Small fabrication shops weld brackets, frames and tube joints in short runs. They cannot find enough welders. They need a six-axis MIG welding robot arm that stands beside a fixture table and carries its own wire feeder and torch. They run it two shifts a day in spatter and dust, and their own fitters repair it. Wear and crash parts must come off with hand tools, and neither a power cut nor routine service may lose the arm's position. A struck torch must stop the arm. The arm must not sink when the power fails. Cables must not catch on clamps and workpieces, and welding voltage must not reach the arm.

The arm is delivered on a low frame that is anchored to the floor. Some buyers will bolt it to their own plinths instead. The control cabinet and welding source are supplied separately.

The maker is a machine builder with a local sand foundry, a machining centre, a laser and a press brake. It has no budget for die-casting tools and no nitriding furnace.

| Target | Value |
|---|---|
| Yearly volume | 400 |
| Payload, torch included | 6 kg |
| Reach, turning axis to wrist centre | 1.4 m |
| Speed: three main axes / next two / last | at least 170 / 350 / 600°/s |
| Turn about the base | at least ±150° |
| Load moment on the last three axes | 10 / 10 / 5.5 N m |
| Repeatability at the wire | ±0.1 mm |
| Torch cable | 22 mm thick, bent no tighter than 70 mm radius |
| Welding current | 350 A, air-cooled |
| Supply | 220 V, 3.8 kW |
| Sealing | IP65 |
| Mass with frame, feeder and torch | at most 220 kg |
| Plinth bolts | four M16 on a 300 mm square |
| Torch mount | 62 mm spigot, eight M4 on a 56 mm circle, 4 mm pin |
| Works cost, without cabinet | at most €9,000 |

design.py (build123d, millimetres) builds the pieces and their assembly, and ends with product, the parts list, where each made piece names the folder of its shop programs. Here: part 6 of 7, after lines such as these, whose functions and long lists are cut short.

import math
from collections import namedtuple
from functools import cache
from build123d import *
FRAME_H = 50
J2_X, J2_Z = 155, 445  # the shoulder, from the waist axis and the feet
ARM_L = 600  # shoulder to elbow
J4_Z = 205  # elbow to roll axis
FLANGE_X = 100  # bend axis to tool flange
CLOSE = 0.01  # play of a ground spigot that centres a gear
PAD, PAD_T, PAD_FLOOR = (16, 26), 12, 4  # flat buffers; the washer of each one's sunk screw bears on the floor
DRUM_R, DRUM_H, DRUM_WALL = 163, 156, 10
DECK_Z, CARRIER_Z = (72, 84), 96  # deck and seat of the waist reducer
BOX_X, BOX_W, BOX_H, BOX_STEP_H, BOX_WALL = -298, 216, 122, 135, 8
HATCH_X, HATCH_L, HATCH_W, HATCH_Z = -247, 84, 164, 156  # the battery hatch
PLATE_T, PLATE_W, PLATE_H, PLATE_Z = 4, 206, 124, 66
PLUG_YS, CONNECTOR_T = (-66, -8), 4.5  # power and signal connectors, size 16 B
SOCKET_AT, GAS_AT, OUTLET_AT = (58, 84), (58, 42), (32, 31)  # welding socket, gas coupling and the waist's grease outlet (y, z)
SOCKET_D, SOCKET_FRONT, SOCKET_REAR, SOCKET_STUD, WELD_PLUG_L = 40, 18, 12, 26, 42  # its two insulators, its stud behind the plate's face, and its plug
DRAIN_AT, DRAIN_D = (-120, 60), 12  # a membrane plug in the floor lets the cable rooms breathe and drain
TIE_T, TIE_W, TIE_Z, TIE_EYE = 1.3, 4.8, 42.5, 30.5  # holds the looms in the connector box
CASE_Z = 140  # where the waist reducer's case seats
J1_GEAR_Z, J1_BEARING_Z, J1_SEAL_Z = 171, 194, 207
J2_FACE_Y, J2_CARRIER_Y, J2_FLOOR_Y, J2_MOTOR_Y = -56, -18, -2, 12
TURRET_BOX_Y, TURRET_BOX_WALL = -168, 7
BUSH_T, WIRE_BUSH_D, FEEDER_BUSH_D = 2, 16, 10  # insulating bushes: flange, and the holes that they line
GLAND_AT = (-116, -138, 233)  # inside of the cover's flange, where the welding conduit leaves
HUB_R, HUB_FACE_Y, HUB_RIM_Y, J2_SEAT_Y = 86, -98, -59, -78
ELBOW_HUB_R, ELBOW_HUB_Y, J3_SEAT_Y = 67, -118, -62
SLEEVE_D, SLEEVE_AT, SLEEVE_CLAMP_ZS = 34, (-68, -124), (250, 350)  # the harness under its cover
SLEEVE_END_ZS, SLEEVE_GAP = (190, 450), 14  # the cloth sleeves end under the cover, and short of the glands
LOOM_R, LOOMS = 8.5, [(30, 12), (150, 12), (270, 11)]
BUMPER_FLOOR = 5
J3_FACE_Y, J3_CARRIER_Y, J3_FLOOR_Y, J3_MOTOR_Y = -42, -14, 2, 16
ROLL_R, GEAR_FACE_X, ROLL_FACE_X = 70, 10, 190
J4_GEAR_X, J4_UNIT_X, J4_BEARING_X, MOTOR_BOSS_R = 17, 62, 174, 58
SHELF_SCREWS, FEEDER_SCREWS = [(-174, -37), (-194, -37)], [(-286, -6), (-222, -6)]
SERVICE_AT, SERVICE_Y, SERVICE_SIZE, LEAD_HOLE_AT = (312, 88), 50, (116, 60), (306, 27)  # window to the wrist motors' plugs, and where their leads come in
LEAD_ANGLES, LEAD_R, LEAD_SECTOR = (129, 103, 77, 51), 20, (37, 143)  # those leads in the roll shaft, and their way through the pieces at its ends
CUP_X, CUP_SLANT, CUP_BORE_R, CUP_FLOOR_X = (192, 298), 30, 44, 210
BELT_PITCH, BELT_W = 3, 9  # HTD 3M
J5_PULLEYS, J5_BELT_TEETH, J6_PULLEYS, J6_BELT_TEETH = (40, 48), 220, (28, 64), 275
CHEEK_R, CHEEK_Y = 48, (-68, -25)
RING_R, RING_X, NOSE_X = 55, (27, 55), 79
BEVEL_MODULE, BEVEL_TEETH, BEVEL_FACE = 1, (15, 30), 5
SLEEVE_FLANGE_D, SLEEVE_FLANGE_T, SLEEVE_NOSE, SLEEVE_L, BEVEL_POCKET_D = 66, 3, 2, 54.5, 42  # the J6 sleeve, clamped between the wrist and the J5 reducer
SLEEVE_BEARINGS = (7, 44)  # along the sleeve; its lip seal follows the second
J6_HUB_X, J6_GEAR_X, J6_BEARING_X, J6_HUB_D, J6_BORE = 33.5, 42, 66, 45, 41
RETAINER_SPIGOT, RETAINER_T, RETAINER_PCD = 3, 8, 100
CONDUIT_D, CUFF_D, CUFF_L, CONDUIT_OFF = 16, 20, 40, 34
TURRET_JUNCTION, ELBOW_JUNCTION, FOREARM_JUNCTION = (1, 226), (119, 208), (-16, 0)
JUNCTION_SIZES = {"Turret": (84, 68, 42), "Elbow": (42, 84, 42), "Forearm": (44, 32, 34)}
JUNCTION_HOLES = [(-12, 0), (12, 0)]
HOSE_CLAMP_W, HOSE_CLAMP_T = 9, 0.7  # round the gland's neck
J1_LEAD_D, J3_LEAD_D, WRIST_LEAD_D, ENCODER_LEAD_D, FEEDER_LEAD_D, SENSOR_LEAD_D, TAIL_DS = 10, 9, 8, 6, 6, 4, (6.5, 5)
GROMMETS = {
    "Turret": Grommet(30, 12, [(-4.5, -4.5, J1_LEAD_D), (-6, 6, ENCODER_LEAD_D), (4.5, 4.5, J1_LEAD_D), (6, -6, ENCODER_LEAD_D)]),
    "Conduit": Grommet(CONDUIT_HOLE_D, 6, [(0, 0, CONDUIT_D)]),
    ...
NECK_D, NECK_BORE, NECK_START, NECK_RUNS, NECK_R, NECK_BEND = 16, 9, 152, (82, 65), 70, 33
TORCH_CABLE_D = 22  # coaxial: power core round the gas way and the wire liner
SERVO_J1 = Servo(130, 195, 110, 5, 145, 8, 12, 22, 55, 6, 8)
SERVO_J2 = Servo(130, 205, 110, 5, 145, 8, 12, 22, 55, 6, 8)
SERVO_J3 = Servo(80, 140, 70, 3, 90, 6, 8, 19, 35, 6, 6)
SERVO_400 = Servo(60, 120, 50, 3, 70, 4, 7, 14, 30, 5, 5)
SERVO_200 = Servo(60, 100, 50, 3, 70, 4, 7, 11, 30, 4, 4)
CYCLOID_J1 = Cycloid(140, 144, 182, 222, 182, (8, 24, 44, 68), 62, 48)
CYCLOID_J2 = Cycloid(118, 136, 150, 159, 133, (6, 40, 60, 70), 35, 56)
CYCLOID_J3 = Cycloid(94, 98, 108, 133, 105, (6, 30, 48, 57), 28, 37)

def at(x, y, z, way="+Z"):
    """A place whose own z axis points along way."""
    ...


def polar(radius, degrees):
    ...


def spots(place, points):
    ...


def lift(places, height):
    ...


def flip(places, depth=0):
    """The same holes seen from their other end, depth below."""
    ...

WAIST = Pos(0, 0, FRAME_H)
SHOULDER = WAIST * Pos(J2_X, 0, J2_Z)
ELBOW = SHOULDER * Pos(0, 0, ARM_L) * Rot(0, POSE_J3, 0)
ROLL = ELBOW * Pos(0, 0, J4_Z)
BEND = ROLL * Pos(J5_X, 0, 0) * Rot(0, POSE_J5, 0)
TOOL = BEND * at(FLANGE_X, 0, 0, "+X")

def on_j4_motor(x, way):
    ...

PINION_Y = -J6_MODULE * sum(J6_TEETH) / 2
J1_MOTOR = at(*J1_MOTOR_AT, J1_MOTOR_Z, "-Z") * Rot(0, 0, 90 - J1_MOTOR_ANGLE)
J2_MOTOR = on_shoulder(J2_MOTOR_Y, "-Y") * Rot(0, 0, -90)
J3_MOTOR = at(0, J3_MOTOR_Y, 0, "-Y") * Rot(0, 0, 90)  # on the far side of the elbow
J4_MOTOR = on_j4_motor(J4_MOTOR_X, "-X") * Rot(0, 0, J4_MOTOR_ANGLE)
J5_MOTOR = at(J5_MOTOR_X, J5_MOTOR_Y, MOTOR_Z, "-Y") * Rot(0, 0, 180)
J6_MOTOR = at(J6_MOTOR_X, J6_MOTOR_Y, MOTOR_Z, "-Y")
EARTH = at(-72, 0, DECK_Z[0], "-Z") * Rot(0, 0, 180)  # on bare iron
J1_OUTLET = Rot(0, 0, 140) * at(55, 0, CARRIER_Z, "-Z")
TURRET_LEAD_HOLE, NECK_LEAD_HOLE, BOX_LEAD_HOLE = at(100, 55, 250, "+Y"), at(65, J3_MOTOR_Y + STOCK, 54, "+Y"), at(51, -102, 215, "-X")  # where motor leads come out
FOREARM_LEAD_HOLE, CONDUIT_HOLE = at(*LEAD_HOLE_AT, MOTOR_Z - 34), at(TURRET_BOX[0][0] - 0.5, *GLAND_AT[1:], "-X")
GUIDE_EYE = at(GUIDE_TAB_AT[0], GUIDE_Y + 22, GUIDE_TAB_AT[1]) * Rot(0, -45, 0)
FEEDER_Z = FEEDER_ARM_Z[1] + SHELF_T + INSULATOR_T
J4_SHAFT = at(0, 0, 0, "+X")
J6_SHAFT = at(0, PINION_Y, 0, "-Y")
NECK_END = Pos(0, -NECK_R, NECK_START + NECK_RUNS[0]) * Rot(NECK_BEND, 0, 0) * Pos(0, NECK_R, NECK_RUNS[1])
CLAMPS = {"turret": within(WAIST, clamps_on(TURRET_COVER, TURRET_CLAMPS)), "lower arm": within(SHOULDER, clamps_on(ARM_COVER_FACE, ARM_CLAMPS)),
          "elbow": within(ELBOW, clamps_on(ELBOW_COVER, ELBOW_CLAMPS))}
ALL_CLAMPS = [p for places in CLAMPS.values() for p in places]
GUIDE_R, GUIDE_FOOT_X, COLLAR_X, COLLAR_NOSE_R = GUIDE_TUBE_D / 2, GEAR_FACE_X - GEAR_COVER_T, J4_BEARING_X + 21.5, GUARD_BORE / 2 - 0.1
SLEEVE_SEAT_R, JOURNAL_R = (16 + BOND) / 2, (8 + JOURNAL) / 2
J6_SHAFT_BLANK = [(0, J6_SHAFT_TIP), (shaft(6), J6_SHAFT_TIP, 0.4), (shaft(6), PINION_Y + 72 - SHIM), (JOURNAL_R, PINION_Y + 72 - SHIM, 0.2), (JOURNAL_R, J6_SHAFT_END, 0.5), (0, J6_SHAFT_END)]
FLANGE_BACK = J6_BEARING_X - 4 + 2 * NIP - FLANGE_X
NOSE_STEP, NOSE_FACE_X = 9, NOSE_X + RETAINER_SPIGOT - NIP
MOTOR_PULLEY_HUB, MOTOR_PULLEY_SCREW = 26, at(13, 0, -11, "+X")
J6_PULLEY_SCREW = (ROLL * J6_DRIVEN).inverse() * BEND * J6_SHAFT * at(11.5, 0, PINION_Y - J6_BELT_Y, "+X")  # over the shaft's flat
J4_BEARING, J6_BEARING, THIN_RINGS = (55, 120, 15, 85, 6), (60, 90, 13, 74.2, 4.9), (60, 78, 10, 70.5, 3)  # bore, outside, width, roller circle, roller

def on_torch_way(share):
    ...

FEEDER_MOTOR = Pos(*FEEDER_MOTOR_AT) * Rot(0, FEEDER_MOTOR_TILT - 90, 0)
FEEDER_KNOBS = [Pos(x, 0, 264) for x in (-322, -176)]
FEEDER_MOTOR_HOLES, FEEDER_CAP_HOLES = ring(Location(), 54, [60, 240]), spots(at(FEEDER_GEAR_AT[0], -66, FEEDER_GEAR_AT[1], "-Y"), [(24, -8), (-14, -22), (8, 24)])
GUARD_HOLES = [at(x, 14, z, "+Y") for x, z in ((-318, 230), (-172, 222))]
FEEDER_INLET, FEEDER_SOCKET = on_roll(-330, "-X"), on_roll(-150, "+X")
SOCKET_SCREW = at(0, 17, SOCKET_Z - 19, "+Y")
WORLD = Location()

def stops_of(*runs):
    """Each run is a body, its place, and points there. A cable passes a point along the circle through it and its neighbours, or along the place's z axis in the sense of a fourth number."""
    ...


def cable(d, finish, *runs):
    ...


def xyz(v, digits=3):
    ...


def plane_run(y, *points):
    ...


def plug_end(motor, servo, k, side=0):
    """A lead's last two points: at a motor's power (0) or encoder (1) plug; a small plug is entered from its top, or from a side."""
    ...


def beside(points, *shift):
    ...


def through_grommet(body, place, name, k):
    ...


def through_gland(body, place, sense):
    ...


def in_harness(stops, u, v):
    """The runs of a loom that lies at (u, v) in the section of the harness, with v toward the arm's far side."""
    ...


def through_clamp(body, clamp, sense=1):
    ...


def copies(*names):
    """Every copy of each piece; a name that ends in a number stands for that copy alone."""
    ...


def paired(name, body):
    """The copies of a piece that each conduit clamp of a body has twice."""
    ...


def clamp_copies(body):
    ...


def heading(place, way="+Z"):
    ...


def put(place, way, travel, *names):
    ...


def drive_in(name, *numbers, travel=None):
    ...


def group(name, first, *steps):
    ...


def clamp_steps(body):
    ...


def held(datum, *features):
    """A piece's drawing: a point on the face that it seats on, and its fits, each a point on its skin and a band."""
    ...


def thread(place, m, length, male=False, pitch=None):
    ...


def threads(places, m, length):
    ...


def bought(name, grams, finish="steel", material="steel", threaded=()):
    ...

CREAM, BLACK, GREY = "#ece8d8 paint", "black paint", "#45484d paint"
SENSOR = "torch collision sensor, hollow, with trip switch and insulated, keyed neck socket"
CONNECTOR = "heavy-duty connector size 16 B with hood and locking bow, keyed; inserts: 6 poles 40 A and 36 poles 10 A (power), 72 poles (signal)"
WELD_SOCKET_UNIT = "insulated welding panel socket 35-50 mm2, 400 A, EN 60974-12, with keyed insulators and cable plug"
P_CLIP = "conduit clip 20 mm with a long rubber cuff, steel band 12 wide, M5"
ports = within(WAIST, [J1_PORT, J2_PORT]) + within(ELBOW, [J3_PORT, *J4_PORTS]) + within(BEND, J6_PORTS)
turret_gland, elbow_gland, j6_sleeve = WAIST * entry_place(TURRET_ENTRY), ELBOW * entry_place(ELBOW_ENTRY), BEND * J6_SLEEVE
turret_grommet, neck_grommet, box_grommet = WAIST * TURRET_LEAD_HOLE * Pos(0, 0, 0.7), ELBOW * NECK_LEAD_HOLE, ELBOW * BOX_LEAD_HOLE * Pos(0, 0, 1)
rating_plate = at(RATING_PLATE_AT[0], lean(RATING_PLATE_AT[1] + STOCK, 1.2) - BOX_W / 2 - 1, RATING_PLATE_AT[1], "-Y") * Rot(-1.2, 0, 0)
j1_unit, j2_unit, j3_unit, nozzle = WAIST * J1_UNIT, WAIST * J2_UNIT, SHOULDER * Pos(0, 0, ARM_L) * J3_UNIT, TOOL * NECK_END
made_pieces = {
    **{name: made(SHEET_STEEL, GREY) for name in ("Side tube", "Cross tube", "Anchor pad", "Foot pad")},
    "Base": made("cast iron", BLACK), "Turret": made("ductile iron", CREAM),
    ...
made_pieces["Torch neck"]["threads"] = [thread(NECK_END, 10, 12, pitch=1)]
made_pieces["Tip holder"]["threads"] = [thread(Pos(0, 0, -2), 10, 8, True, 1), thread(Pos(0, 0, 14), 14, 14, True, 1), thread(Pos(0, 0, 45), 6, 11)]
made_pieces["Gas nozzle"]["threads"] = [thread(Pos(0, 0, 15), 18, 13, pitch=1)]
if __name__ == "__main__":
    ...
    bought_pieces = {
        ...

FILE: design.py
        **{name: bought(f"timing pulley HTD 3M, {teeth} teeth, for a belt {BELT_W} wide, bore {bore}", grams, "aluminium", "aluminium", taps) for name, teeth, bore, grams, taps in (
            ("J5 motor pulley", J5_PULLEYS[0], SERVO_400.shaft, 42, [thread(MOTOR_PULLEY_SCREW, 4, 4)]), ("J5 pulley", J5_PULLEYS[1], 24, 36, []),
            ("J6 motor pulley", J6_PULLEYS[0], SERVO_200.shaft, 24, [thread(MOTOR_PULLEY_SCREW, 4, 6)]), ("J6 pulley", J6_PULLEYS[1], 8, 90, [thread(J6_PULLEY_SCREW, 4, 7.5)]))},
        "Bevel pinion": bought(f"bevel gear module {BEVEL_MODULE}, {BEVEL_TEETH[0]} teeth, 1:2, hardened steel, lapped with its mate, bore 6", 10),
        "Bevel wheel": bought(f"bevel gear module {BEVEL_MODULE}, {BEVEL_TEETH[1]} teeth, 2:1, hardened steel, lapped with its mate, bore 8", 27),
        **{f"Bevel {name} shim": bought(f"shim ring {size}, from a set of 0.3 to 0.7 in steps of 0.02", 0.3) for name, size in (("pinion", "8 x 12"), ("wheel", "13 x 16"))},
        "Connector base": bought(CONNECTOR, 240, "#b4b8b0 paint", "aluminium"), "Connector hood": bought(CONNECTOR, 290, "#9a9c98 paint", "aluminium"),
        "Welding socket": bought(WELD_SOCKET_UNIT, 95, "brass", "brass", [thread(Pos(0, 0, -12), 20, SOCKET_STUD - 12, True, 1.5)]), "Welding plug": bought(WELD_SOCKET_UNIT, 90, "black rubber", "brass"),
        **{f"Socket {side} insulator": bought(WELD_SOCKET_UNIT, 18, "black plastic", "bakelite") for side in ("front", "rear")},
        "Conduit gland": bought("conduit gland M25 x 1.5 with a short thread, grips 9 to 17 mm, IP65", 19, "#2f8f7f plastic", "PA6", [thread(WORLD, 25, 8, True, 1.5)]),
        **{name: bought(f"lock nut M{m} x 1.5, brass", 9, "brass", "brass", [thread(Pos(0, 0, high), m, high, pitch=1.5)]) for name, m, high in (("Socket nut", 20, 5), ("Gland nut", 25, 3.5))},
        **{name: bought(f"bulkhead quick coupling M12 x 1, thread {long} long, brass", 45, "brass", "brass", [thread(WORLD, 12, long, True, 1)]) for name, long in (("Gas coupling", 12), ("Wire coupling", 18))},
        **{name: bought("bulkhead union M12 x 1 for an 8 mm tube, with a screw cap, brass", 28, "brass", "brass", [thread(WORLD, 12, 12, True, 1)]) for name in ("Grease outlet", "Spare port")},
        "Outlet fitting": bought("push-in fitting M10 x 1, 8 mm tube, straight, with a hexagon socket and a captive seal", 16, "brass", "brass", [thread(WORLD, 10, 8, True, 1)]),
        **{f"{name} bush": bought(f"insulating shoulder bush for M{m}, phenolic laminate", 1.5, "#1c1c1c plastic", "phenolic laminate") for name, m in (("Wire", 12), ("Feeder", 6))},
        **{f"{name} junction": bought(f"keyed multi-pole connector block with plugs, {poles}", grams, "black plastic", "PA6", threads(spots(WORLD, JUNCTION_HOLES), 4, 10))
           for name, poles, grams in (("Turret", "6 poles 40 A, 36 poles 10 A and 72 signal poles", 260), ("Elbow", "72 poles 10 A", 140), ("Forearm", "24 poles 10 A", 35))},
        "Rating plate": bought("blank self-adhesive rating plate 68 x 40, anodised aluminium", 4, "aluminium", "aluminium"),
        "Port plug": bought("taper plug DIN 906 M10 x 1 with a hexagon socket, coated with sealant", 4, "zinc steel", threaded=[thread(WORLD, 10, 8, True, 1)]),
        "Eye bolt": bought("eye bolt DIN580 M10, 230 kg, steel C15E, zinc-plated", 93, "zinc steel", threaded=[thread(WORLD, 10, 17, True)]),
        "Grease plug": bought("hexagon socket screw plug M10 x 1 with a captive seal", 8, "zinc steel", threaded=[thread(WORLD, 10, 8, True, 1)]),
        **{f"{name} grommet": bought(f"slit sealing grommet, {len(row.leads)}-way, for a {row.hole} mm hole, EPDM, IP65", 5, "black rubber", "rubber EPDM") for name, row in GROMMETS.items()},
        "Drain plug": bought(f"push-in membrane breather and drain for a {DRAIN_D} mm hole, EPDM, IP66", 1, "black rubber", "rubber EPDM"),
        "Gland clamp": bought(f"worm drive hose clamp DIN 3017, 32 to 50, band {HOSE_CLAMP_W} wide, stainless", 20, "steel", "stainless steel 304"),
        "Cable guard": bought("corrugated conduit size 29 with a snap cuff, highly flexible PA12", 30, "#26282c plastic", "PA12"),
        "Loom tie": bought("cable tie 4.8 x 200 with a screw eye M4, nylon", 2, "black plastic", "PA6"),
        "Deck plug": bought("push-in blanking plug for a 6.6 mm hole, NBR", 0.6, "black rubber", "rubber NBR"),
        "Earth lug": bought("crimped ring lug M5 for 4 mm2, tinned copper", 2, "tin", "copper"),
        "Earth lock washer": bought("serrated lock washer DIN 6798 A for M5, pressed flat", 0.3, material="spring steel"),
        "Harness clamp": bought("slit rubber clamp block for three cables of 11 to 12, EPDM", 42, "black rubber", "rubber EPDM"),
        "Clip band": bought(P_CLIP, 8, "zinc steel"), "Clip cuff": bought(P_CLIP, 7, "black rubber", "rubber EPDM"),
        "Feeder body": bought("wire feed mechanism, four rolls, worm gear 24:1, wire 0.8 to 1.2 mm", 2400, "aluminium", "aluminium", [
            *threads(FEEDER_CAP_HOLES + GUARD_HOLES, 4, 10), *threads(flip(spots(at(0, 0, FEEDER_Z), FEEDER_SCREWS)), 6, 13), thread(FEEDER_INLET, 12, 14, pitch=1),
            thread(FEEDER_SOCKET, 16, 14, pitch=1.5), *[thread(p, 8, 16, True) for p in lift(FEEDER_KNOBS, 10)]]),
        "Feeder motor": bought("DC motor 24 V 80 W with worm shaft and suppression capacitors", 1500, BLACK, threaded=threads(flip(FEEDER_MOTOR_HOLES), 4, 10)),
        "Feeder cap": bought("gear case cap of a wire feed mechanism", 60, "black plastic", "PA6"),
        "Feeder guard": bought("roll guard of a wire feed mechanism", 55, "clear", "PC"),
        "Feeder knob": bought("pressure knob of a wire feeder, M8", 14, "black plastic", "PA6", [thread(Pos(0, 0, 12), 8, 12)]),
        "Feeder inlet": bought("wire inlet coupling M12 x 1, brass", 110, "brass", "brass", [thread(WORLD, 12, 12, True, 1)]),
        "Feeder socket": bought("Euro torch socket, 500 A, brass", 380, "brass", "brass", [thread(WORLD, 16, 12, True, 1.5), thread(Pos(0, 0, 44), 33, 12, True, 2)]),
        "Torch plug": bought("Euro torch plug with union nut M33 x 2 and bend guard", 200, "black plastic", "PA6", [thread(Pos(0, 0, 45), 33, 13, pitch=2)]),
        "Sensor housing": bought(SENSOR, 260, BLACK, "aluminium"), "Sensor band": bought(SENSOR, 60, "aluminium", "aluminium"),
        "Sensor socket": bought(SENSOR, 560, BLACK, "aluminium", [thread(SOCKET_SCREW * Pos(0, 0, 6), 8, 15)]),
        "Sensor boot": bought("spatter boot for a torch mount, EPDM", 110, "black rubber", "rubber EPDM"),
        "Bumper sleeve": bought(f"distance sleeve 6.2 x 9 x {BUMPER_FLOOR}, steel", 1.3), "Bumper washer": {"bought": "ISO7089 M6"},
        "Pad sleeve": bought(f"distance sleeve 4.2 x 6 x {PAD_FLOOR}, steel", 0.5), "Pad washer": bought("plain washer ISO 7089 M4", 0.3, "zinc steel"),
        "Pinion spacer": bought("bearing spacer 8 x 10.5 x 7, steel", 2),
        "Contact tip": bought("MIG contact tip M6 x 28, for wire 1.2, CuCrZr", 9, "copper", "copper", [thread(Pos(0, 0, 45), 6, 8, True)]),
        "Nozzle insulator": bought("MIG nozzle insulator M14 x 1 / M18 x 1, glass-silicone laminate, 300 C", 2, "white plastic", "glass-silicone laminate",
                                   [thread(Pos(0, 0, 12), 14, 12, pitch=1), thread(Pos(0, 0, 12), 18, 10, True, 1)]),
        "Neck jacket": bought("heat-shrink silicone sleeve for a 16 mm neck, wall 1.5, 200 C, 4 kV", 18, "black rubber", "silicone"),
    }

    tolerances = {
        "Base": held((DRUM_R - 5, 0, 0), ((CYCLOID_J1.carrier / 2, 0, CARRIER_Z + 2), "JS9")),
        "Turret": held((100, 0, CASE_Z), ((CYCLOID_J1.spigot / 2, 0, CASE_Z + 12), "JS9"), ((39, 0, J1_BEARING_Z + 5), "H7"), ((J2_X + CYCLOID_J2.carrier / 2, J2_CARRIER_Y - 2, J2_Z), "H7")),
        "Lower arm": held((-70, J2_SEAT_Y, 20), ((CYCLOID_J2.spigot / 2, J2_SEAT_Y - 6, 0), "JS9"), ((CYCLOID_J3.spigot / 2, J3_SEAT_Y - 5, ARM_L), "H7")),
        "Elbow housing": held((40, J3_CARRIER_Y, 0), ((CYCLOID_J3.carrier / 2, J3_CARRIER_Y - 2, 0), "H7"), ((J4_BEARING_X + 8, 0, J4_Z + J4_BEARING[1] / 2), "H7")),
        "Gear cover": held((GEAR_FACE_X, 0, J4_Z + 66), ((GEAR_FACE_X - 5, 0, J4_Z + 39), "H7")),
        "J4 shaft": held((36, 0, J4_BEARING_X), ((30, 0, GEAR_FACE_X - 5), "js7")),
        "Wrist housing": held((-26, CHEEK_Y[0] + SLEEVE_FLANGE_T, 0), ((-SLEEVE_FLANGE_D / 2, CHEEK_Y[0] + 2, 0), "H7"), ((25, PINION_Y, 8), "JS7")),
        "J6 sleeve": held((25, 0, 0), ((SLEEVE_FLANGE_D / 2, 0, 1.5), "js7"), *[((SLEEVE_SEAT_R, 0, z + 2.5), "JS7") for z in SLEEVE_BEARINGS]),
        "J6 shaft": held((3.4, 0, J6_SHAFT_BLANK[2][1]), ((-JOURNAL_R, 0, 45), "js5")),
        "J6 pinion": held((4.3, 0, J6_GEAR_X - 1), ((JOURNAL_R, 0, 32), "js5")),
        "J6 gear": held((32, 0, J6_BEARING_X), ((J6_BEARING[0] / 2, 0, J6_BEARING_X - 2), "H6")),
        "Flange housing": held((RING_X[1], 46, 0), ((J6_BEARING_X + 6, J6_BEARING[1] / 2, 0), "H7")),
    }
    for name, centre, zone in (("Turret", xyz(J1_MOTOR.position - (0, 0, 3)), 0.06), ("Elbow housing", xyz(on_j4_motor(J4_UNIT_X + 3, "+X").position), 0.03),
                               ("Wrist housing", [38, PINION_Y, 0], 0.03)):  # the pinions' seats
        tolerances[name]["features"].append({"at": centre, "size": "H7", "position": zone})
    tolerances["Flange housing"]["features"] += [{"at": [x, r, 0], "place": 0.05} for x, r in ((J6_BEARING_X, 43), (NOSE_FACE_X, 50))]
    tolerances["Bearing retainer"] = {"general": "ISO 2768-fH", "datums": [[42, 0, 0]], "features": [{"at": [50, 0, RETAINER_SPIGOT], "place": 0.05}]}
    tolerances["Tool flange"] = {"general": "ISO 2768-fH", "datums": [[32, 0, NOSE_X - FLANGE_X]], "features": [{"at": [*polar(26, 22.5), FLANGE_BACK], "place": 0.05}]}
    tolerances["Tool flange"]["features"].append({"at": [(J6_BEARING[0] - CLOSE) / 2, 0, FLANGE_BACK + 8], "size": "js5", "ra": 0.8})

    j1_unit_parts, j2_unit_parts, j3_unit_parts = ([f"J{k} reducer {part}" for part in ("carrier", "case")] for k in (1, 2, 3))
    sensor_parts = ["Sensor housing", "Sensor band", "Sensor socket"]
    rings = lambda name, k=1: [f"{name} inner-{k}", f"{name} outer-{k}"]
    # The belts are endless: with its motor plate slid in, each is laid round the motor's pulley and the loose driven pulley, and goes on with that;
    # then the plate is drawn back and tightened, and "wound" stands for it all
    # Covers, the base's floor, the flange housing and the motor flanges are laid in liquid gasket; the looms are pulled in before the floor is closed
    order = [
        {"put": ["Side tube-1"]}, put(WORLD, "+Y", 30, "Cross tube"), put(WORLD, "+Y", 30, "Side tube-2"),
        put(WORLD, "-X", 90, "Foot pad-1", "Foot pad-4"), put(WORLD, "+X", 90, "Foot pad-2", "Foot pad-3"),
        put(WORLD, "+X", 60, "Anchor pad-1", "Anchor pad-3"), put(WORLD, "-X", 60, "Anchor pad-2", "Anchor pad-4"),
        group("waist", ["Turret"], put(WORLD, "-Z", 90, "J1 seal"), *[put(ports[k], "+Z", 12, f"Port plug-{k + 1}") for k in (0, 1)], put(WORLD, "+Z", 12, "Buffer pad-1", "Buffer pad-2"),
              put(WORLD, "+Z", 16, "Pad sleeve-1", "Pad sleeve-2"), put(WORLD, "+Z", 16, "Pad washer-1", "Pad washer-2"), drive_in("Pad screw, thread lock", 1, 2),
              # The bearing is pressed onto the reducer's input gear while that still stands on the bench
              group("J1 input", ["J1 reducer input"], put(WORLD, "+Z", 50, "Centre gear"), drive_in("Centre gear screw, thread lock"), put(WORLD, "+Z", 20, *rings("Centre gear bearing"))),
              group("J1 drive", j1_unit_parts, put(WORLD, "+Z", 60, "J1 case ring"), put(WORLD, "-Z", 10, "J1 face ring"), put(WORLD, "+Z", 50, "@J1 input")),
              put(WORLD, "-Z", 90, "@J1 drive"), drive_in("J1 case screw"), put(WORLD, "-Z", 150, "Cable tube"), put(WORLD, "-Z", 150, "Waist liner"), drive_in("Cable tube screw"),
              group("base", ["Base"], put(rating_plate, "+Z", 10, "Rating plate"), put(WORLD, "+Z", 20, "Stop block"), drive_in("Stop screw"), put(WORLD, "+Z", 20, "Stop cushion")),
              put(WORLD, "-Z", 100, "@base"), drive_in("J1 carrier screw", travel=100), put(WORLD, "-Z", 110, "Outlet fitting"),
              put(WORLD, "-Z", 90, "Deck plug"), put(WORLD, "-Z", 90, "Earth lug"), put(WORLD, "-Z", 90, "Earth lock washer"),
              drive_in("Earth screw", travel=90), put(WORLD, "-X", 150, "Loom tie"), drive_in("Tie screw", travel=150),
              group("connector plate", ["Connector plate"], put(WORLD, "-X", 30, "Connector base", "Connector hood"), drive_in("Connector screw", travel=8),
                    put(WORLD, "-X", 30, "Welding socket", "Socket front insulator", "Welding plug", "Gas coupling", "Grease outlet"), put(WORLD, "+X", 30, "Socket rear insulator"),
                    put(WORLD, "+X", 20, "Socket nut", "Gas coupling nut", "Outlet nut")),
              put(WORLD, "-X", 40, "@connector plate"), drive_in("Connector plate screw"),
              put(WORLD, "-Z", 20, "Base floor"), drive_in("Base floor screw"), put(WORLD, "-Z", 12, "Drain plug")),
        put(WORLD, "+Z", 40, "@waist"), put(WORLD, "+Z", 20, "Foot washer"), drive_in("Foot bolt"),
        group("J1 motor", ["J1 motor", "J1 rotor"], put(WORLD, "-Z", 60, "J1 pinion"), drive_in("J1 pinion screw, thread lock")), put(WORLD, "+Z", 280, "@J1 motor"), drive_in("J1 motor screw"),
        put(WORLD, "+Y", 16, "Turret grommet"), put(WORLD, "-X", 12, "Conduit grommet"), put(WORLD, "+Y", 40, "J2 seal"),
        group("J2 drive", j2_unit_parts, put(WORLD, "-Y", 30, "J2 case ring"), put(WORLD, "+Y", 40, "J2 face ring")), put(WORLD, "-Y", 120, "@J2 drive"), drive_in("J2 carrier screw"),
        group("J2 motor", ["J2 motor", "J2 rotor"], put(WORLD, "-Y", 60, "J2 reducer input"), put(WORLD, "-Y", 10, "J2 bolt seal"), drive_in("J2 draw bolt, thread lock")),
        put(WORLD, "+Y", 130, "@J2 motor"), drive_in("J2 motor screw"), put(WORLD, "+Y", 30, "Plug bracket"), drive_in("Plug bracket screw"),
        put(WORLD, "-Y", 140, "Wire guide"), drive_in("Wire guide screw, thread lock"), put(GUIDE_EYE, "+Z", 10, "Wire bush-1"), put(GUIDE_EYE, "-Z", 10, "Wire bush-2"),
        put(GUIDE_EYE, "+Z", 30, "Wire coupling"), put(GUIDE_EYE, "-Z", 12, "Wire coupling nut"), put(WORLD, "+Z", 30, "Eye bolt-1"),
        put(WORLD, "-Y", 140, "Lower arm"), drive_in("J2 case screw", travel=80), put(WORLD, "-Y", 40, "Grease plug"),
        put(WORLD, "+X", 20, "Bumper"), put(WORLD, "+X", 35, "Bumper sleeve"), put(WORLD, "+X", 30, "Bumper washer"), drive_in("Bumper screw, thread lock", travel=50),
        group("J3 drive", j3_unit_parts, put(WORLD, "-Y", 30, "J3 case ring"), put(WORLD, "+Y", 40, "J3 face ring")), put(WORLD, "+Y", 40, "@J3 drive"), drive_in("J3 case screw"),
        put(WORLD, "+Y", 120, "Elbow housing"), put(WORLD, "+Y", 16, "Neck grommet"), put(ELBOW, "-X", 16, "Box grommet"), put(ELBOW, "-X", 12, "Buffer pad-3"),
        put(ELBOW, "-X", 16, "Pad sleeve-3"), put(ELBOW, "-X", 16, "Pad washer-3"), drive_in("Pad screw, thread lock", 3), put(ELBOW, "+Z", 30, "Eye bolt-2"),
        *[put(ports[k], "+Z", 12, f"Port plug-{k + 1}") for k in (2, 3)], put(WORLD, "+Y", 40, "J3 seal"), put(WORLD, "+Y", 30, "Screw ring"), drive_in("J3 carrier screw"),
        group("J3 motor", ["J3 motor", "J3 rotor"], put(WORLD, "-Y", 40, "J3 reducer input"), put(WORLD, "-Y", 10, "J3 bolt seal"), drive_in("J3 draw bolt, thread lock")),
        put(WORLD, "+Y", 110, "@J3 motor"), drive_in("J3 motor screw"),
        put(ELBOW, "+X", 40, "J4 front seal"), put(ELBOW, "+X", 40, *rings("J4 bearing")), drive_in("J4 bearing screw"), put(ELBOW, "-X", 220, "J4 shaft"),
        put(ELBOW, "-X", 90, "J4 reducer housing", "J4 reducer output"), drive_in("J4 reducer screw", travel=80),
        group("J4 motor", ["J4 motor", "J4 rotor"], put(ELBOW, "-X", 40, "J4 reducer input"), drive_in("J4 draw bolt, thread lock")), put(ELBOW, "+X", 160, "@J4 motor"), drive_in("J4 motor screw"),
        put(ELBOW, "-X", 60, "J4 gear"), drive_in("J4 gear screw, thread lock", travel=50),
        group("scissor gear", ["J4 pinion"], put(ELBOW, "+X", 10, "Scissor spring"), put(ELBOW, "+X", 12, "J4 pinion leaf")), put(ELBOW, "-X", 40, "@scissor gear"), drive_in("J4 pinion screw, thread lock"),
        put(ELBOW, "-X", 40, *rings("J4 rear bearing")), put(ELBOW, "-X", 40, "Gear cover"), drive_in("Gear cover screw"), put(ELBOW, "-X", 20, "J4 seal"), put(ELBOW, "-X", 12, "Port plug-5"),
        group("forearm", ["Forearm"], put(ELBOW, "-X", 60, "Lead collar"), {"put": ["Forearm grommet-1"], "path": [[9 * c for c in heading(ROLL)], [0, -160, 0]]}),
        put(ELBOW, "+X", 60, "@forearm"), drive_in("Forearm screw"),
        group("guide tube", ["Guide tube"], put(ELBOW, "-X", 15, "Guide foot")), put(ELBOW, "-X", 250, "@guide tube"), drive_in("Guide foot screw, thread lock"), put(ELBOW, "+X", 200, "Cable guard"),
        put(WORLD, "+Y", 50, "J5 reducer housing", "J5 reducer input", "J5 reducer output"), drive_in("J5 reducer screw"),
        # Each small shaft is pressed into its inner rings; the outer rings are bonded under an end load of 15 N, which takes up the bearings' play
        group("J6 input", ["J6 shaft"], put(WORLD, "+Y", 30, "Bevel pinion"), put(BEND * J6_SHAFT, "+X", 30, "Bevel pinion pin"), put(WORLD, "-Y", 70, "Bevel pinion shim"),
              put(WORLD, "-Y", 70, *rings("J6 shaft bearing")), put(WORLD, "-Y", 90, "J6 sleeve"),
              put(WORLD, "-Y", 30, *rings("J6 shaft bearing", 2)), put(WORLD, "-Y", 20, "J6 shaft seal"), put(WORLD, "+Y", 30, "J6 sleeve ring")),
        group("wrist", ["Wrist housing"], put(BEND, "+X", 40, "J6 rear seal"), *[put(ports[k], "+Z", 12, f"Port plug-{k + 1}") for k in (5, 6)], put(BEND, "+X", 20, "Housing dowel"),
              put(BEND, "+X", 50, "Bevel wheel shim"), {"put": ["Bevel wheel-1"], "path": [[3 * c for c in heading(BEND, "-X")], [0, -60, 0]]},
              group("J6 pinion", ["J6 pinion"], put(BEND, "-X", 40, *rings("Pinion front bearing")), put(BEND, "-X", 40, "Pinion spacer"), put(BEND, "-X", 30, *rings("Pinion rear bearing"))),
              put(BEND, "+X", 60, "@J6 pinion"), put(WORLD, "-Y", 40, "Bevel wheel pin")),
        put(WORLD, "+Y", 90, "@J6 input"), put(WORLD, "+Y", 40, "@wrist"), drive_in("Wrist screw", travel=60),
        group("flange", ["Flange housing"], put(BEND, "+X", 20, *rings("J6 bearing")), put(BEND, "+X", 20, "Bearing retainer"), put(BEND, "+X", 20, "J6 front seal"),
              group("tool flange", ["Tool flange"], put(TOOL, "+Z", 20, "Flange pin")), put(BEND, "+X", 40, "@tool flange"),
              put(BEND, "-X", 40, "J6 gear"), drive_in("J6 gear screw, thread lock"), put(BEND, "-X", 35, "Cable liner")),
        # The mesh screw is turned in until the J6 gear has 0.01 of backlash at its tightest place; then the housing's screws are tightened
        put(BEND, "+X", 40, "@flange"), drive_in("Mesh screw, thread lock"), drive_in("Flange housing screw"),
        group("J5 motor", ["J5 motor", "J5 rotor"], put(WORLD, "-Y", 40, "Motor plate-1"), drive_in("J5 motor screw"), put(WORLD, "-Y", 40, "J5 motor pulley"), drive_in("J5 key screw, thread lock")),
        group("J6 motor", ["J6 motor", "J6 rotor"], put(WORLD, "-Y", 40, "Motor plate-2"), drive_in("J6 motor screw"), put(WORLD, "-Y", 40, "J6 motor pulley"), drive_in("J6 key screw, thread lock")),
        put(WORLD, "-Y", 170, "@J5 motor"), put(WORLD, "-Y", 170, "@J6 motor"), drive_in("Motor plate screw", travel=40),
        put(WORLD, "-Y", 40, "J5 pulley"), drive_in("J5 pulley screw, thread lock"), {"put": ["J5 belt-1"], "in_place": "wound"},
        put(WORLD, "-Y", 30, "J6 pulley"), drive_in("J6 pulley screw, thread lock", travel=30), {"put": ["J6 belt-1"], "in_place": "wound"},
        put(WORLD, "-Y", 40, "Forearm cover"), drive_in("Forearm cover screw", travel=40), put(WORLD, "-Y", 70, "Window plate", "Index plate"), drive_in("Side plate screw"),
        group("service cover", ["Service cover"], put(WORLD, "-Y", 20, "Forearm junction"), drive_in("Forearm junction screw")), put(WORLD, "+Y", 40, "@service cover"), drive_in("Service cover screw"),
        put(TOOL, "+Z", 20, "Torch adapter"), drive_in("Adapter screw"), put(TOOL, "+Z", 20, *sensor_parts), drive_in("Sensor screw", travel=140), put(TOOL, "+Z", 120, "Sensor boot"),
        group("torch", ["Torch neck"], put(TOOL, "-Z", 20, "Neck plug"), put(TOOL, "+Y", 10, "Neck key"), put(TOOL, "-Z", 10, "Neck ring"), {"put": ["Neck jacket-1"], "along": "Torch neck-1"},
              *[put(nozzle, "+Z", travel, name) for name, travel in (("Neck ferrule", 20), ("Tip holder", 20), ("Contact tip", 20), ("Nozzle insulator", 70), ("Gas nozzle", 80))]),
        put(TOOL, "+Z", 40, "@torch"), drive_in("Neck screw", travel=20),
        put(ELBOW, "-X", 20, "Feeder arm"), drive_in("Feeder arm screw"), put(ELBOW, "+Z", 30, "Feeder shelf"), drive_in("Shelf screw, thread lock"),
        group("feeder", ["Feeder body"], put(ELBOW * FEEDER_MOTOR, "+Z", 30, "Feeder motor"), drive_in("Feeder motor screw"), put(WORLD, "-Y", 30, "Feeder cap"), drive_in("Feeder cap screw"),
              put(WORLD, "+Y", 30, "Feeder guard"), drive_in("Guard screw")),
        put(ELBOW, "+Z", 10, "Feeder insulator"), put(ELBOW, "+Z", 200, "@feeder"), put(ELBOW, "-Z", 30, "Feeder bush"), put(ELBOW, "-Z", 30, "Feeder washer"), drive_in("Feeder screw, thread lock"),
        put(ELBOW, "+Z", 20, "Feeder knob"), put(ELBOW, "-X", 20, "Feeder inlet"), put(ELBOW, "+X", 20, "Feeder socket"), put(ELBOW, "+X", 16, "Torch plug"),
        *[step for k, name in enumerate(("Turret gland", "Elbow gland"))
          for step in (group(name, [name], put((turret_gland, elbow_gland)[k], "-Z", 15, f"Gland clamp-{k + 1}")), put(WORLD, "-Y", 70, f"@{name}"))],
        group("turret cover", ["Turret cover"], put(WORLD, "+Y", 8, *paired("Clinch nut", "turret")), put(WORLD, "-Y", 20, "Spare port"), put(WORLD, "+Y", 20, "Spare port nut"),
              put(WORLD, "+Y", 20, "Turret junction"), drive_in("Turret junction screw"), put(WORLD, "-X", 20, "Conduit gland"), put(WORLD, "+X", 20, "Gland nut")),
        put(WORLD, "-Y", 70, "@turret cover"), drive_in("Turret cover screw"), *clamp_steps("turret"),
        put(WORLD, "-Y", 50, "Harness clamp"), group("harness cover", ["Harness cover"], put(WORLD, "+Y", 8, *paired("Clinch nut", "lower arm"))),
        put(WORLD, "-Y", 20, "@harness cover"), drive_in("Harness cover screw"), *clamp_steps("lower arm"),
        group("elbow cover", ["Elbow cover"], put(WORLD, "+Y", 8, *paired("Clinch nut", "elbow")), put(WORLD, "+Y", 20, "Elbow junction"), drive_in("Elbow junction screw")),
        put(WORLD, "-Y", 60, "@elbow cover"), drive_in("Elbow cover screw"), *clamp_steps("elbow"),
        group("battery lid", ["Battery lid"], put(WORLD, "+Z", 12, "Board standoff"), put(WORLD, "-Z", 12, "Battery board"), drive_in("Board screw")),
        put(WORLD, "+Z", 40, "@battery lid"), drive_in("Battery lid screw"),
    ]

    # Supply, all from the cabinet, which holds the six servo drives with their overload guards, the brake outputs and the stop circuit that cuts them:
    #   motors      3 x 220 V and earth: power connector, power loom, turret junction, each motor's power lead
    #               J1 27 A and J2 35 A peak on the six 40 A poles, cores of 2.5 mm2; J3 16 A on two 10 A poles a phase, 1.5 mm2; J4 and J5 8 A, J6 5 A, 0.75 mm2
    #   brakes      24 V, 3 A in all: two cores of each power lead. With phases and feeder they take 29 of the 36 poles of 10 A; earth has the inserts' own contacts
    #   encoders    5 V, 1 A, and a serial pair each: signal connector, signal loom, each motor's encoder lead; with backup, screens and sensor, 44 of 72 poles
    #   backup      3.6 V, 0.5 mA, from the cell on the battery board, through its diode and fuse: battery lead, signal loom
    #   earth       power connector to the earth screw in the base; turret, elbow and forearm through the earth core of each motor
    #   sensor      24 V input of the stop circuit: signal loom, harness, elbow junction, sensor lead, control pins of the Euro socket, cores in the torch cable
    #   feeder      24 V, 5 A, from the welding source through the cabinet: power connector, power loom, harness, elbow junction, feeder lead
    #   welding     350 A and shielding gas, both switched in the welding source: welding socket and gas coupling, coaxial welding conduit, Euro socket, torch cable, neck, tip
    #               The wire, its coupling, the feeder and the torch's core are at welding voltage; the socket's insulators, bushes, the feeder's insulator and the torch adapter part them from the robot
    # The three looms of the harness carry all that J3 to J6, feeder and sensor need, from the turret's junction to the elbow's
    floor, insert_x, (power_y, signal_y), junction_y = 8 - FRAME_H, BOX_X - PLATE_T + 12, PLUG_YS, TURRET_BOX_Y + JUNCTION_SIZES["Turret"][2]
    hood_x, stud_x, (turret_clamp,), arm_clamps, elbow_clamps = BOX_X - PLATE_T - 114, BOX_X - PLATE_T + SOCKET_STUD, *CLAMPS.values()
    to_far_side = [(0, junction_y, 225), (8, -100, 226), (50, -58, 238), (91, -5, 249)]
    wire_end = WAIST * GUIDE_EYE * Pos(0, 0, BUSH_T)
    junction_x, elbow_x = TURRET_JUNCTION[0] + JUNCTION_SIZES["Turret"][0] / 2, ELBOW_JUNCTION[0] - JUNCTION_SIZES["Elbow"][0] / 2

    elbow_z, forearm_y, forearm_z = ELBOW_JUNCTION[1] - JUNCTION_SIZES["Elbow"][1] / 2, SERVICE_Y - JUNCTION_SIZES["Forearm"][2], SERVICE_AT[1] - JUNCTION_SIZES["Forearm"][1] / 2
    in_tie = lambda y, z: (-1 - DRUM_R, y, TIE_Z + z)
    up_the_waist = lambda x, y, top: [("base", WAIST, (x, y, 92), (x, y, 100)), ("turret", WAIST, (x, y, top - 8), (x, y, top))]
    out_of_box = lambda k: [("elbow", box_grommet, (*GROMMETS["Box"].leads[k][:2], BOX_LEAD_HOLE.position.X - 1 - elbow_x)), through_grommet("elbow", box_grommet, "Box", k)]
    into_forearm = lambda k: [through_grommet("forearm", ROLL * FOREARM_LEAD_HOLE, "Forearm", k),
                              ("forearm", ROLL * FOREARM_LEAD_HOLE, (*GROMMETS["Forearm"].leads[k][:2], forearm_z - FOREARM_LEAD_HOLE.position.Z))]
    in_channel = lambda *zs: ("lower arm", SHOULDER, *[(*SLEEVE_AT, z, 1) for z in zs])
    shoulder_loop = [("turret", turret_gland, (0, 0, SLEEVE_GAP, 1)), ("turret", SHOULDER, (-19, -169, -71)),
                     ("lower arm", SHOULDER, (8, -188, -22), (-4, -168, 60), (-47, -127, 130)), in_channel(SLEEVE_END_ZS[0])]
    elbow_loop = [in_channel(SLEEVE_END_ZS[1]), ("lower arm", SHOULDER, (-64, -144, 543), (-14, -148, 614)), ("elbow", ELBOW, (32, -133, 36)), ("elbow", elbow_gland, (0, 0, SLEEVE_GAP, -1))]
    harness = stops_of(through_gland("turret", turret_gland, 1), *shoulder_loop, in_channel(*SLEEVE_CLAMP_ZS), *elbow_loop, through_gland("elbow", elbow_gland, -1))
    loom_ends = [((-136, 204), (124, -103)), ((-136, 232), (109, -103)), ((-152, 218), (116, -117))]  # y and z on the turret's junction, x and y under the elbow's
    turret_leads = [(J1_MOTOR, SERVO_J1, 0, [(99, 122, 255), (119, 150, 291), (122, 132, 335), (94, 105, 351), (59, 102, 345)]),
                    (J1_MOTOR, SERVO_J1, 1, [(83, 110, 254), (81, 139, 307), (80, 111, 364), (58, 106, 381)]),
                    (J2_MOTOR, SERVO_J2, 0, [(112, 103, 271), (123, 104, 305), (146, 67, 344), (198, 45, 350), (238, 74, 345), (221, 127, 343)]),
                    (J2_MOTOR, SERVO_J2, 1, [(105, 84, 268), (112, 92, 318), (137, 100, 335), (189, 117, 329), (220, 159, 336)])]
    elbow_leads = [(J3_MOTOR, SERVO_J3, 0, -1, [(103, -90, elbow_z), (99, -78, 142), (90, -47, 120), (70, -28, 74)], [(59, 74, 51), (41, 112, 47)]),
                   (J3_MOTOR, SERVO_J3, 1, -1, [(137, -89, elbow_z), (130, -73, 133), (115, -36, 109), (79, -24, 57)], [(68, 84, 45), (48, 128, 45)]),
                   (J4_MOTOR, SERVO_400, 0, 1, [(128, -88, elbow_z), (124, -77, 139), (109, -42, 114), (83, -27, 75)], [(92, 66, 56), (146, 116, 90), (172, 120, 130)]),
                   (J4_MOTOR, SERVO_400, 1, 1, [(114, -88, elbow_z), (112, -75, 137), (102, -44, 120), (78, -24, 82)], [(80, 62, 65), (140, 124, 78), (184, 126, 124)])]
    wrist_leads = [([(7, -91, 217), (-43, -67, 220), (-41, -24, 221)], [(240, -2, 22), (291, 17, 23)]),
                   ([(0, -92, 232), (-45, -63, 240), (-42, -15, 229)], [(240, 5, 21), (292, 21, 16)]),
                   ([(1, -102, 234), (-53, -62, 252), (-49, -8, 234)], [(232, 10, 19), (278, 25, 14), (291, 29, 22)]),
                   ([(2, -110, 226), (-63, -63, 259), (-54, 1, 234)], [(239, 22, 12), (274, 35, 9), (303, 33, 24)])]
    wrist_tails = [(J5_MOTOR, SERVO_400, 0, 0, [(296, forearm_y, 84), (313, 4, 86)]), (J5_MOTOR, SERVO_400, 1, 0, [(318, 19, 87)]),
                   (J6_MOTOR, SERVO_200, 0, 1, [(312, forearm_y, 99), (324, -4, 103)]), (J6_MOTOR, SERVO_200, 1, -1, [(308, forearm_y, 75), (319, 2, 71)])]
    cables = [
        cable(18, "black rubber", ("base", WAIST, (hood_x, power_y, PLATE_Z + 6), (hood_x - 3, power_y, PLATE_Z + 6), (-440, -102, 58), (-402, -132, 22), (-330, -149, -12), (-253, -160, floor + 2), (-214, -150, floor + 1))),
        cable(14, "black rubber", ("base", WAIST, (hood_x, signal_y, PLATE_Z + 6), (hood_x - 3, signal_y, PLATE_Z + 6), (-448, -34, 48), (-424, -70, 6), (-364, -99, -26), (-303, -115, floor + 3), (-226, -112, floor))),
        cable(14, "#c03028 rubber", ("base", WAIST, (BOX_X - PLATE_T - SOCKET_FRONT - WELD_PLUG_L, *SOCKET_AT), (-382, 43, 61), (-385, 3, 7), (-326, -70, -17), (-295, -88, floor + 10), (-250, -90, floor))),
        # the power and signal looms are tied in the connector box, and twist from there to the turret's junction
        cable(17, "black rubber", ("base", WAIST, (insert_x, power_y, PLATE_Z), (-255, -44, 62), (-204, -14, 48), in_tie(-8.5, -4.5), (-110, -15, 25), (-26, -16, 29)), *up_the_waist(5, -8.3, 222),
              ("turret", WAIST, (10, -40, 276), (16, -98, 273), (18, junction_y, 248))),
        cable(11, "black rubber", ("base", WAIST, (insert_x, signal_y, PLATE_Z), (-215, -6, 66), in_tie(-4, 11), (-110, -2, 44), (-66, 12, 38), (-14, 15, 48)), *up_the_waist(7, 9.5, 232),
              ("turret", WAIST, (6, -11, 281), (1, -63, 290), (-2, -106, 268), (-10, junction_y, 246))),
        cable(8, "white plastic", ("base", WAIST * J1_OUTLET, (0, 0, 20), (0, 0, 26)), ("base", WAIST, (-62, 36, 36), (-120, 38, 28), (-200, 36, 29), (insert_x, *OUTLET_AT))),  # old grease from the waist
        cable(3, "#c03028 rubber", ("base", WAIST, (HATCH_X + 14, 0, HATCH_Z - 14), (HATCH_X + 14, -6, 116), (-218, -44, 98), (-224, -80, 98), (-254, -76, 102), (-258, -32, 98), (-274, signal_y, 88), (insert_x, signal_y, PLATE_Z + 20))),
        cable(4, "#9ab82a rubber", ("base", WAIST * EARTH, (20, 0, 3.1), (26, 0, 3.6)), ("base", WAIST, (-134, -12, 58), (-195, -32, 58), (-255, -60, 80), (insert_x, power_y, PLATE_Z + 20))),
        cable(6, "clear", ("base", WAIST, (insert_x, *GAS_AT), (-260, 76, 24), (-230, 90, 51), (-250, 72, 83), (stud_x + 12, SOCKET_AT[0] + 5, SOCKET_AT[1]))),  # the gas joins it behind the socket
        # the welding conduit, from the base's socket to the feeder; it and the harness bow out at the shoulder, with 35 mm to spare when the arm leans 52 degrees
        cable(CONDUIT_D, "#3a3d44 rubber", ("base", WAIST, (stud_x, *SOCKET_AT), (-246, 48, 78), (-204, 22, 58), in_tie(9, 0.5), (-120, 6, 30), (-48, 1, 27)), *up_the_waist(-9.6, 3, 222),
              ("turret", WAIST, (-8, -34, 277), (-15, -88, 271), (-44, -117, 242), *[(x, *GLAND_AT[1:]) for x in (-92, -98, -140, -144)],
               (-182, -168, 231), (-156, -208, 222), (-88, -212, 214), (-21, -204, 216)), through_clamp("turret", turret_clamp, -1),
              ("turret", SHOULDER, (-44, -214, -120)), ("lower arm", SHOULDER, (8, -244, -51), (-12, -238, 12), (-44, -214, 70)), through_clamp("lower arm", arm_clamps[0], -1),
              ("lower arm", SHOULDER, (-42, -182, 300)), through_clamp("lower arm", arm_clamps[1], -1),
              ("lower arm", SHOULDER, *plane_run(-182, (-96, 478), (-138, 527), (-134, 581))), ("elbow", ELBOW, (-72, -180, 19), (23, -176, 45), (78, -166, 88)),
              through_clamp("elbow", elbow_clamps[0]), ("elbow", ELBOW, (126, -164, 192)), through_clamp("elbow", elbow_clamps[1]),
              ("elbow", ELBOW, (40, -146, 272), (-35, -96, 278), (-82, -90, 234), (-108, -99, 169), (-145, -99, 157), (-183, -82, 199), (-171, -59, 222), (-132, -19, 214))),
        cable(6, "clear", ("elbow", ELBOW, (-152, -107, 153), (-192, -95, 186), (-192, -72, 226), (-166, -46, 237), (-134, -10, 224))),  # its gas hose
        # the looms of the harness, gripped in a gland at each end and in two clamps on the lower arm; they flex on a radius of 3.5 diameters or more
        *[cable(d, "black rubber", ("turret", WAIST, (junction_x, *start)), *in_harness(harness, *polar(LOOM_R, angle)), ("elbow", ELBOW, (*end, elbow_z)))
          for (angle, d), (start, end) in zip(LOOMS, loom_ends)],
        # a limp cloth sleeve lies loosely over each of their two loops, against spatter
        *[cable(SLEEVE_D, "#8f8d8c fabric", *loop) for loop in (shoulder_loop, elbow_loop)],
        # leads of the waist and shoulder motors
        *[cable(d, "black rubber", ("turret", WAIST, *beside(to_far_side, 1.5 * u, 0, -1.1 * v)), through_grommet("turret", turret_grommet, "Turret", n), ("turret", WAIST, *tail, *plug_end(motor, servo, k)))
          for n, ((u, v, d), (motor, servo, k, tail)) in enumerate(zip(GROMMETS["Turret"].leads, turret_leads))],
        # leads of the elbow and roll motors
        *[cable(d, "black rubber", ("elbow", ELBOW, *inside), through_grommet("elbow", neck_grommet, "Neck", n), ("elbow", ELBOW, *tail, *plug_end(motor, servo, k, side)))
          for n, ((_, _, d), (motor, servo, k, side, inside, tail)) in enumerate(zip(GROMMETS["Neck"].leads, elbow_leads))],
        # leads of the wrist motors: round the guide tube in the roll shaft, whose twist draws 7 mm from their loop, to the forearm's junction, and tails from there to the plugs
        *[cable(GROMMETS["Forearm"].leads[n][2], "black rubber", *out_of_box(n), ("elbow", ELBOW, *loop), ("elbow", ROLL * J4_SHAFT, (*polar(LEAD_R, angle), GUIDE_FOOT_X - 2, 1)),
                ("forearm", ROLL * J4_SHAFT, (*polar(LEAD_R, angle), CUP_FLOOR_X - 2, 1)), ("forearm", ROLL, *tail), *into_forearm(n)) for n, (angle, (loop, tail)) in enumerate(zip(LEAD_ANGLES, wrist_leads))],
        *[cable(TAIL_DS[k], "black rubber", ("forearm", ROLL, *tail, *plug_end(motor, servo, k, side)[abs(side):])) for motor, servo, k, side, tail in wrist_tails],
        # The torch cable arches behind the beam. With 560 mm from the cup's floor to the wrist, it keeps a radius of 80 mm, and its guard 105, through J5's whole range
        cable(TORCH_CABLE_D, "#26282c rubber", ("elbow", ELBOW * FEEDER_SOCKET, (0, 0, 112, 1), (0, 0, 150, 1)),
              *[("forearm" if k < 10 else "wrist", ROLL * on_torch_way(k / 10).location, (0, 0, 0, 1)) for k in range(11)], ("flange", TOOL, (0, 0, 20, 1), (0, 0, 70, 1))),
        cable(3, "black rubber", ("flange", TOOL, (14, 0, 70), (14.5, 0, 50), (17, 0, 35), (24, 0, 24))),  # its control cores, from its end to the sensor's trip switch
        cable(4, "steel", ("flange", TOOL, (0, 0, 70), *[(0, 0, NECK_START + NECK_RUNS[0] - back) for back in (4, 0)]),  # the liner that leads the wire to the tip; the gas flows round it
              ("flange", TOOL * NECK_END, *[(0, 0, z) for z in (-NECK_RUNS[1], 4 - NECK_RUNS[1], 0, 37)])),
        # the leads of feeder and sensor; the wire conduit with its two bend guards
        cable(FEEDER_LEAD_D, "white rubber", *out_of_box(4), ("elbow", ELBOW, (8, -76, 186), (-11, -51, 132), (-67, -44, 117), (-130, -50, 120), (-175, -75, 150), (-236, -89, 192), (-307, -100, 247), (-381, -76, 290))),
        cable(SENSOR_LEAD_D, "black rubber", *out_of_box(5), ("elbow", ELBOW, (0, -84, 184), (-18, -44, 140), (-66, -32, 116), (-130, -36, 126), (-152, -33, 158), (-138, -11, 187))),
        cable(9, "#1c8ae0 plastic", ("elbow", ELBOW * FEEDER_INLET, (0, 0, 78)), ("elbow", WAIST, *plane_run(0, (-344, 1240), (-431, 1174))),
              ("turret", WAIST, *plane_run(0, (-507, 1082), (-613, 862), (-727, 592), (-838, 350), (-858, 272), (-804, 262), (-695, 347), (-501, 527), (-366, 636), (-281, 655)), (-170, -10, 636)),
              ("turret", wire_end, (0, 0, 70), (0, 0, 28))),
        cable(13, "steel", ("elbow", ELBOW * FEEDER_INLET, (0, 0, 78)), ("elbow", WAIST, *plane_run(0, (-344, 1240), (-431, 1174)))),
        cable(13, "steel", ("turret", WAIST, (-170, -10, 636)), ("turret", wire_end, (0, 0, 70), (0, 0, 28))),
    ]

    product = {
        "name": "six-axis MIG welding robot arm",
        "yearly": 400,
        "pieces": {**{name: {"folder": name.lower().replace(" ", "_"), **words} for name, words in made_pieces.items()}, **bought_pieces},
        "bodies": {
            "base": copies("Base"),
            "turret": copies("Turret", "J1 reducer case", "J1 case ring", "J1 case screw", "Centre gear bearing outer", "J1 seal", "J1 motor", "J1 motor screw", "Turret cover", "Turret cover screw",
                             "Turret junction", "Turret junction screw", "Conduit gland", "Gland nut", "Turret grommet", "Conduit grommet", "Turret gland", "Gland clamp-1",
                             "Eye bolt-1", "Wire guide", "Wire guide screw, thread lock", "Wire coupling", "Wire coupling nut", "Plug bracket",
                             "Wire bush", "Spare port", "Spare port nut", "Port plug-1", "Port plug-2", "Buffer pad-1", "Buffer pad-2",
                             "Pad sleeve-1", "Pad sleeve-2", "Pad washer-1", "Pad washer-2", "Pad screw, thread lock-1", "Pad screw, thread lock-2",
                             "Plug bracket screw", "J2 reducer carrier", "J2 carrier screw", "J2 face ring", "J2 seal", "J2 motor", "J2 motor screw") + clamp_copies("turret"),
            "centre gear": copies("Centre gear", "Centre gear screw, thread lock", "J1 reducer input", "Centre gear bearing inner"),
            "J1 rotor": copies("J1 rotor", "J1 pinion", "J1 pinion screw, thread lock"),
            "J2 rotor": copies("J2 rotor", "J2 reducer input", "J2 bolt seal", "J2 draw bolt, thread lock"),
            "lower arm": copies("Lower arm", "J2 reducer case", "J2 case ring", "J2 case screw", "J3 reducer case", "J3 case ring", "J3 case screw", "Harness cover", "Harness cover screw", "Harness clamp",
                                "Bumper", "Bumper sleeve", "Bumper washer", "Bumper screw, thread lock", "Grease plug") + clamp_copies("lower arm"),
            "elbow": copies("Elbow housing", "J3 reducer carrier", "J3 carrier screw", "J3 face ring", "J3 seal", "J3 motor", "J3 motor screw", "Elbow cover", "Elbow cover screw", "Elbow junction",
                            "Elbow junction screw", "Neck grommet", "Box grommet", "J4 motor", "J4 motor screw", "J4 reducer housing", "J4 reducer screw", "J4 bearing outer", "J4 bearing screw", "J4 rear bearing outer", "J4 seal",
                            "J4 front seal", "Screw ring", "Eye bolt-2", "Buffer pad-3", "Pad sleeve-3", "Pad washer-3", "Pad screw, thread lock-3", "Port plug-3", "Port plug-4", "Port plug-5", "Feeder insulator", "Feeder bush", "Feeder washer",
                            "Elbow gland", "Gland clamp-2", "Guide tube", "Guide foot", "Guide foot screw, thread lock",
                            "Gear cover", "Gear cover screw", "Feeder arm", "Feeder arm screw", "Feeder shelf", "Shelf screw, thread lock", "Feeder screw, thread lock", "Feeder body",
                            "Feeder motor", "Feeder motor screw", "Feeder cap", "Feeder cap screw", "Feeder guard", "Guard screw", "Feeder knob", "Feeder inlet", "Feeder socket", "Torch plug") + clamp_copies("elbow"),
            "J3 rotor": copies("J3 rotor", "J3 reducer input", "J3 bolt seal", "J3 draw bolt, thread lock"),
            "J4 rotor": copies("J4 rotor", "J4 reducer input", "J4 draw bolt, thread lock"),
            "J4 pinion": copies("J4 pinion", "J4 pinion screw, thread lock", "J4 reducer output", "Scissor spring"),
            "J4 leaf": copies("J4 pinion leaf"),
            "forearm": copies("Forearm", "Forearm screw", "J4 shaft", "J4 gear", "J4 gear screw, thread lock", "J4 bearing inner", "J4 rear bearing inner", "Forearm cover", "Forearm cover screw", "Window plate",
                              "Index plate", "Side plate screw", "Motor plate", "Motor plate screw", "J5 motor", "J5 motor screw", "J6 motor", "J6 motor screw", "J5 belt", "J6 belt",
                              "J5 reducer housing", "J5 reducer screw", "Lead collar", "Cable guard", "Forearm grommet", "Service cover", "Service cover screw", "Forearm junction", "Forearm junction screw"),
            "J5 rotor": copies("J5 rotor", "J5 motor pulley", "J5 key screw, thread lock"),
            "J5 input": copies("J5 pulley", "J5 pulley screw, thread lock", "J5 reducer input"),
            "J6 rotor": copies("J6 rotor", "J6 motor pulley", "J6 key screw, thread lock"),
            "wrist": copies("Wrist housing", "Wrist screw", "J5 reducer output", "J6 sleeve", "J6 shaft bearing outer", "Pinion rear bearing outer", "Pinion front bearing outer", "Flange housing",
                            "Flange housing screw", "Housing dowel", "Bearing retainer", "J6 bearing outer", "J6 front seal", "J6 rear seal", "Bevel wheel shim", "Port plug-6", "Port plug-7",
                            "J6 sleeve ring", "J6 shaft seal", "Mesh screw, thread lock"),
            "J6 shaft": copies("J6 shaft", "J6 pulley", "J6 pulley screw, thread lock", "J6 shaft bearing inner", "Bevel pinion", "Bevel pinion pin", "Bevel pinion shim"),
            "J6 pinion": copies("J6 pinion", "Bevel wheel", "Bevel wheel pin", "Pinion rear bearing inner", "Pinion spacer", "Pinion front bearing inner"),
            "flange": copies("Tool flange", "J6 gear", "J6 gear screw, thread lock", "Cable liner", "J6 bearing inner", "Flange pin", "Torch adapter", "Adapter screw", *sensor_parts, "Sensor boot", "Sensor screw", "Neck screw", "Neck plug",
                             "Neck key", "Neck ring", "Neck jacket", "Neck ferrule", "Torch neck", "Tip holder", "Contact tip", "Nozzle insulator", "Gas nozzle"),
        },
        "joins": [
            *[[cross, side, "weld"] for cross in copies("Cross tube") for side in copies("Side tube")],
            *[[f"{name}-{k + 1}", f"Side tube-{k // 2 + 1}", "weld"] for name in ("Foot pad", "Anchor pad") for k in range(4)],
            *[[standoff, "Battery lid-1", "press"] for standoff in copies("Board standoff")],
            *[[clinch, cover, "press"] for body, cover in zip(CLAMPS, copies("Turret cover", "Harness cover", "Elbow cover")) for clinch in paired("Clinch nut", body)],
            *[[f"Clip nut-{k + 1}", f"Clamp bracket-{k + 1}", "press"] for k in range(len(ALL_CLAMPS))],
            *[[plug, "Base-1", "press"] for plug in copies("Deck plug")],
            *[[sleeve, bumper, "press"] for sleeve, bumper in zip(copies("Bumper sleeve"), copies("Bumper"))],
            *[[sleeve, pad, "press"] for sleeve, pad in zip(copies("Pad sleeve"), copies("Buffer pad"))],
            *[[clamp, "Lower arm-1", "glue"] for clamp in copies("Harness clamp")],
            *[[dowel, "Wrist housing-1", "press"] for dowel in copies("Housing dowel")],
            *[[*copies(a, b), "press"] for a, b in (
                ("J1 seal", "Turret"), ("J2 seal", "Turret"), ("J3 seal", "Elbow housing"), ("J4 seal", "Gear cover"), ("Flange pin", "Tool flange"),
                ("Bevel pinion pin", "J6 shaft"), ("Bevel wheel pin", "J6 pinion"), ("Sensor boot", "Sensor socket"), ("Cable liner", "J6 gear"),
                ("Turret grommet", "Turret"), ("Neck grommet", "Elbow housing"), ("Box grommet", "Elbow housing"),
                ("J4 front seal", "Elbow housing"), ("J6 front seal", "Bearing retainer"), ("J6 rear seal", "Wrist housing"), ("Forearm grommet", "Forearm"),
                ("J6 shaft seal", "J6 sleeve"), ("Conduit grommet", "Turret"), ("Drain plug", "Base floor"),
                ("J6 shaft bearing inner-1", "J6 shaft"), ("J6 shaft bearing inner-2", "J6 shaft"), ("Pinion rear bearing inner", "J6 pinion"), ("Pinion front bearing inner", "J6 pinion"),
                ("Neck key", "Neck plug"), ("Neck jacket", "Torch neck"), ("Neck ferrule", "Neck jacket"),
                ("Centre gear bearing inner", "J1 reducer input"), ("J4 rear bearing inner", "J4 shaft"))],
            *[[*copies(a, b), "glue"] for a, b in (("Rating plate", "Base"), ("Stop cushion", "Stop block"),
                                                  ("Waist liner", "Cable tube"), ("Lead collar", "Forearm"), ("Guide foot", "Guide tube"), ("Feeder insulator", "Feeder shelf"),
                                                  ("Turret gland", "Turret"), ("Elbow gland", "Elbow housing"))],
            *[[outer, "Wrist housing-1", "glue"] for outer in copies("Pinion rear bearing outer", "Pinion front bearing outer")],  # retaining compound
            *[[outer, "J6 sleeve-1", "glue"] for outer in copies("J6 shaft bearing outer")],
            *[[clamp, gland, "clamp"] for clamp, gland in zip(copies("Gland clamp"), copies("Turret gland", "Elbow gland"))],
            ["Cable guard-1", "Lead collar-1", "snap"],
            ["Torch neck-1", "Neck plug-1", "solder"],  # tin-silver
        ],
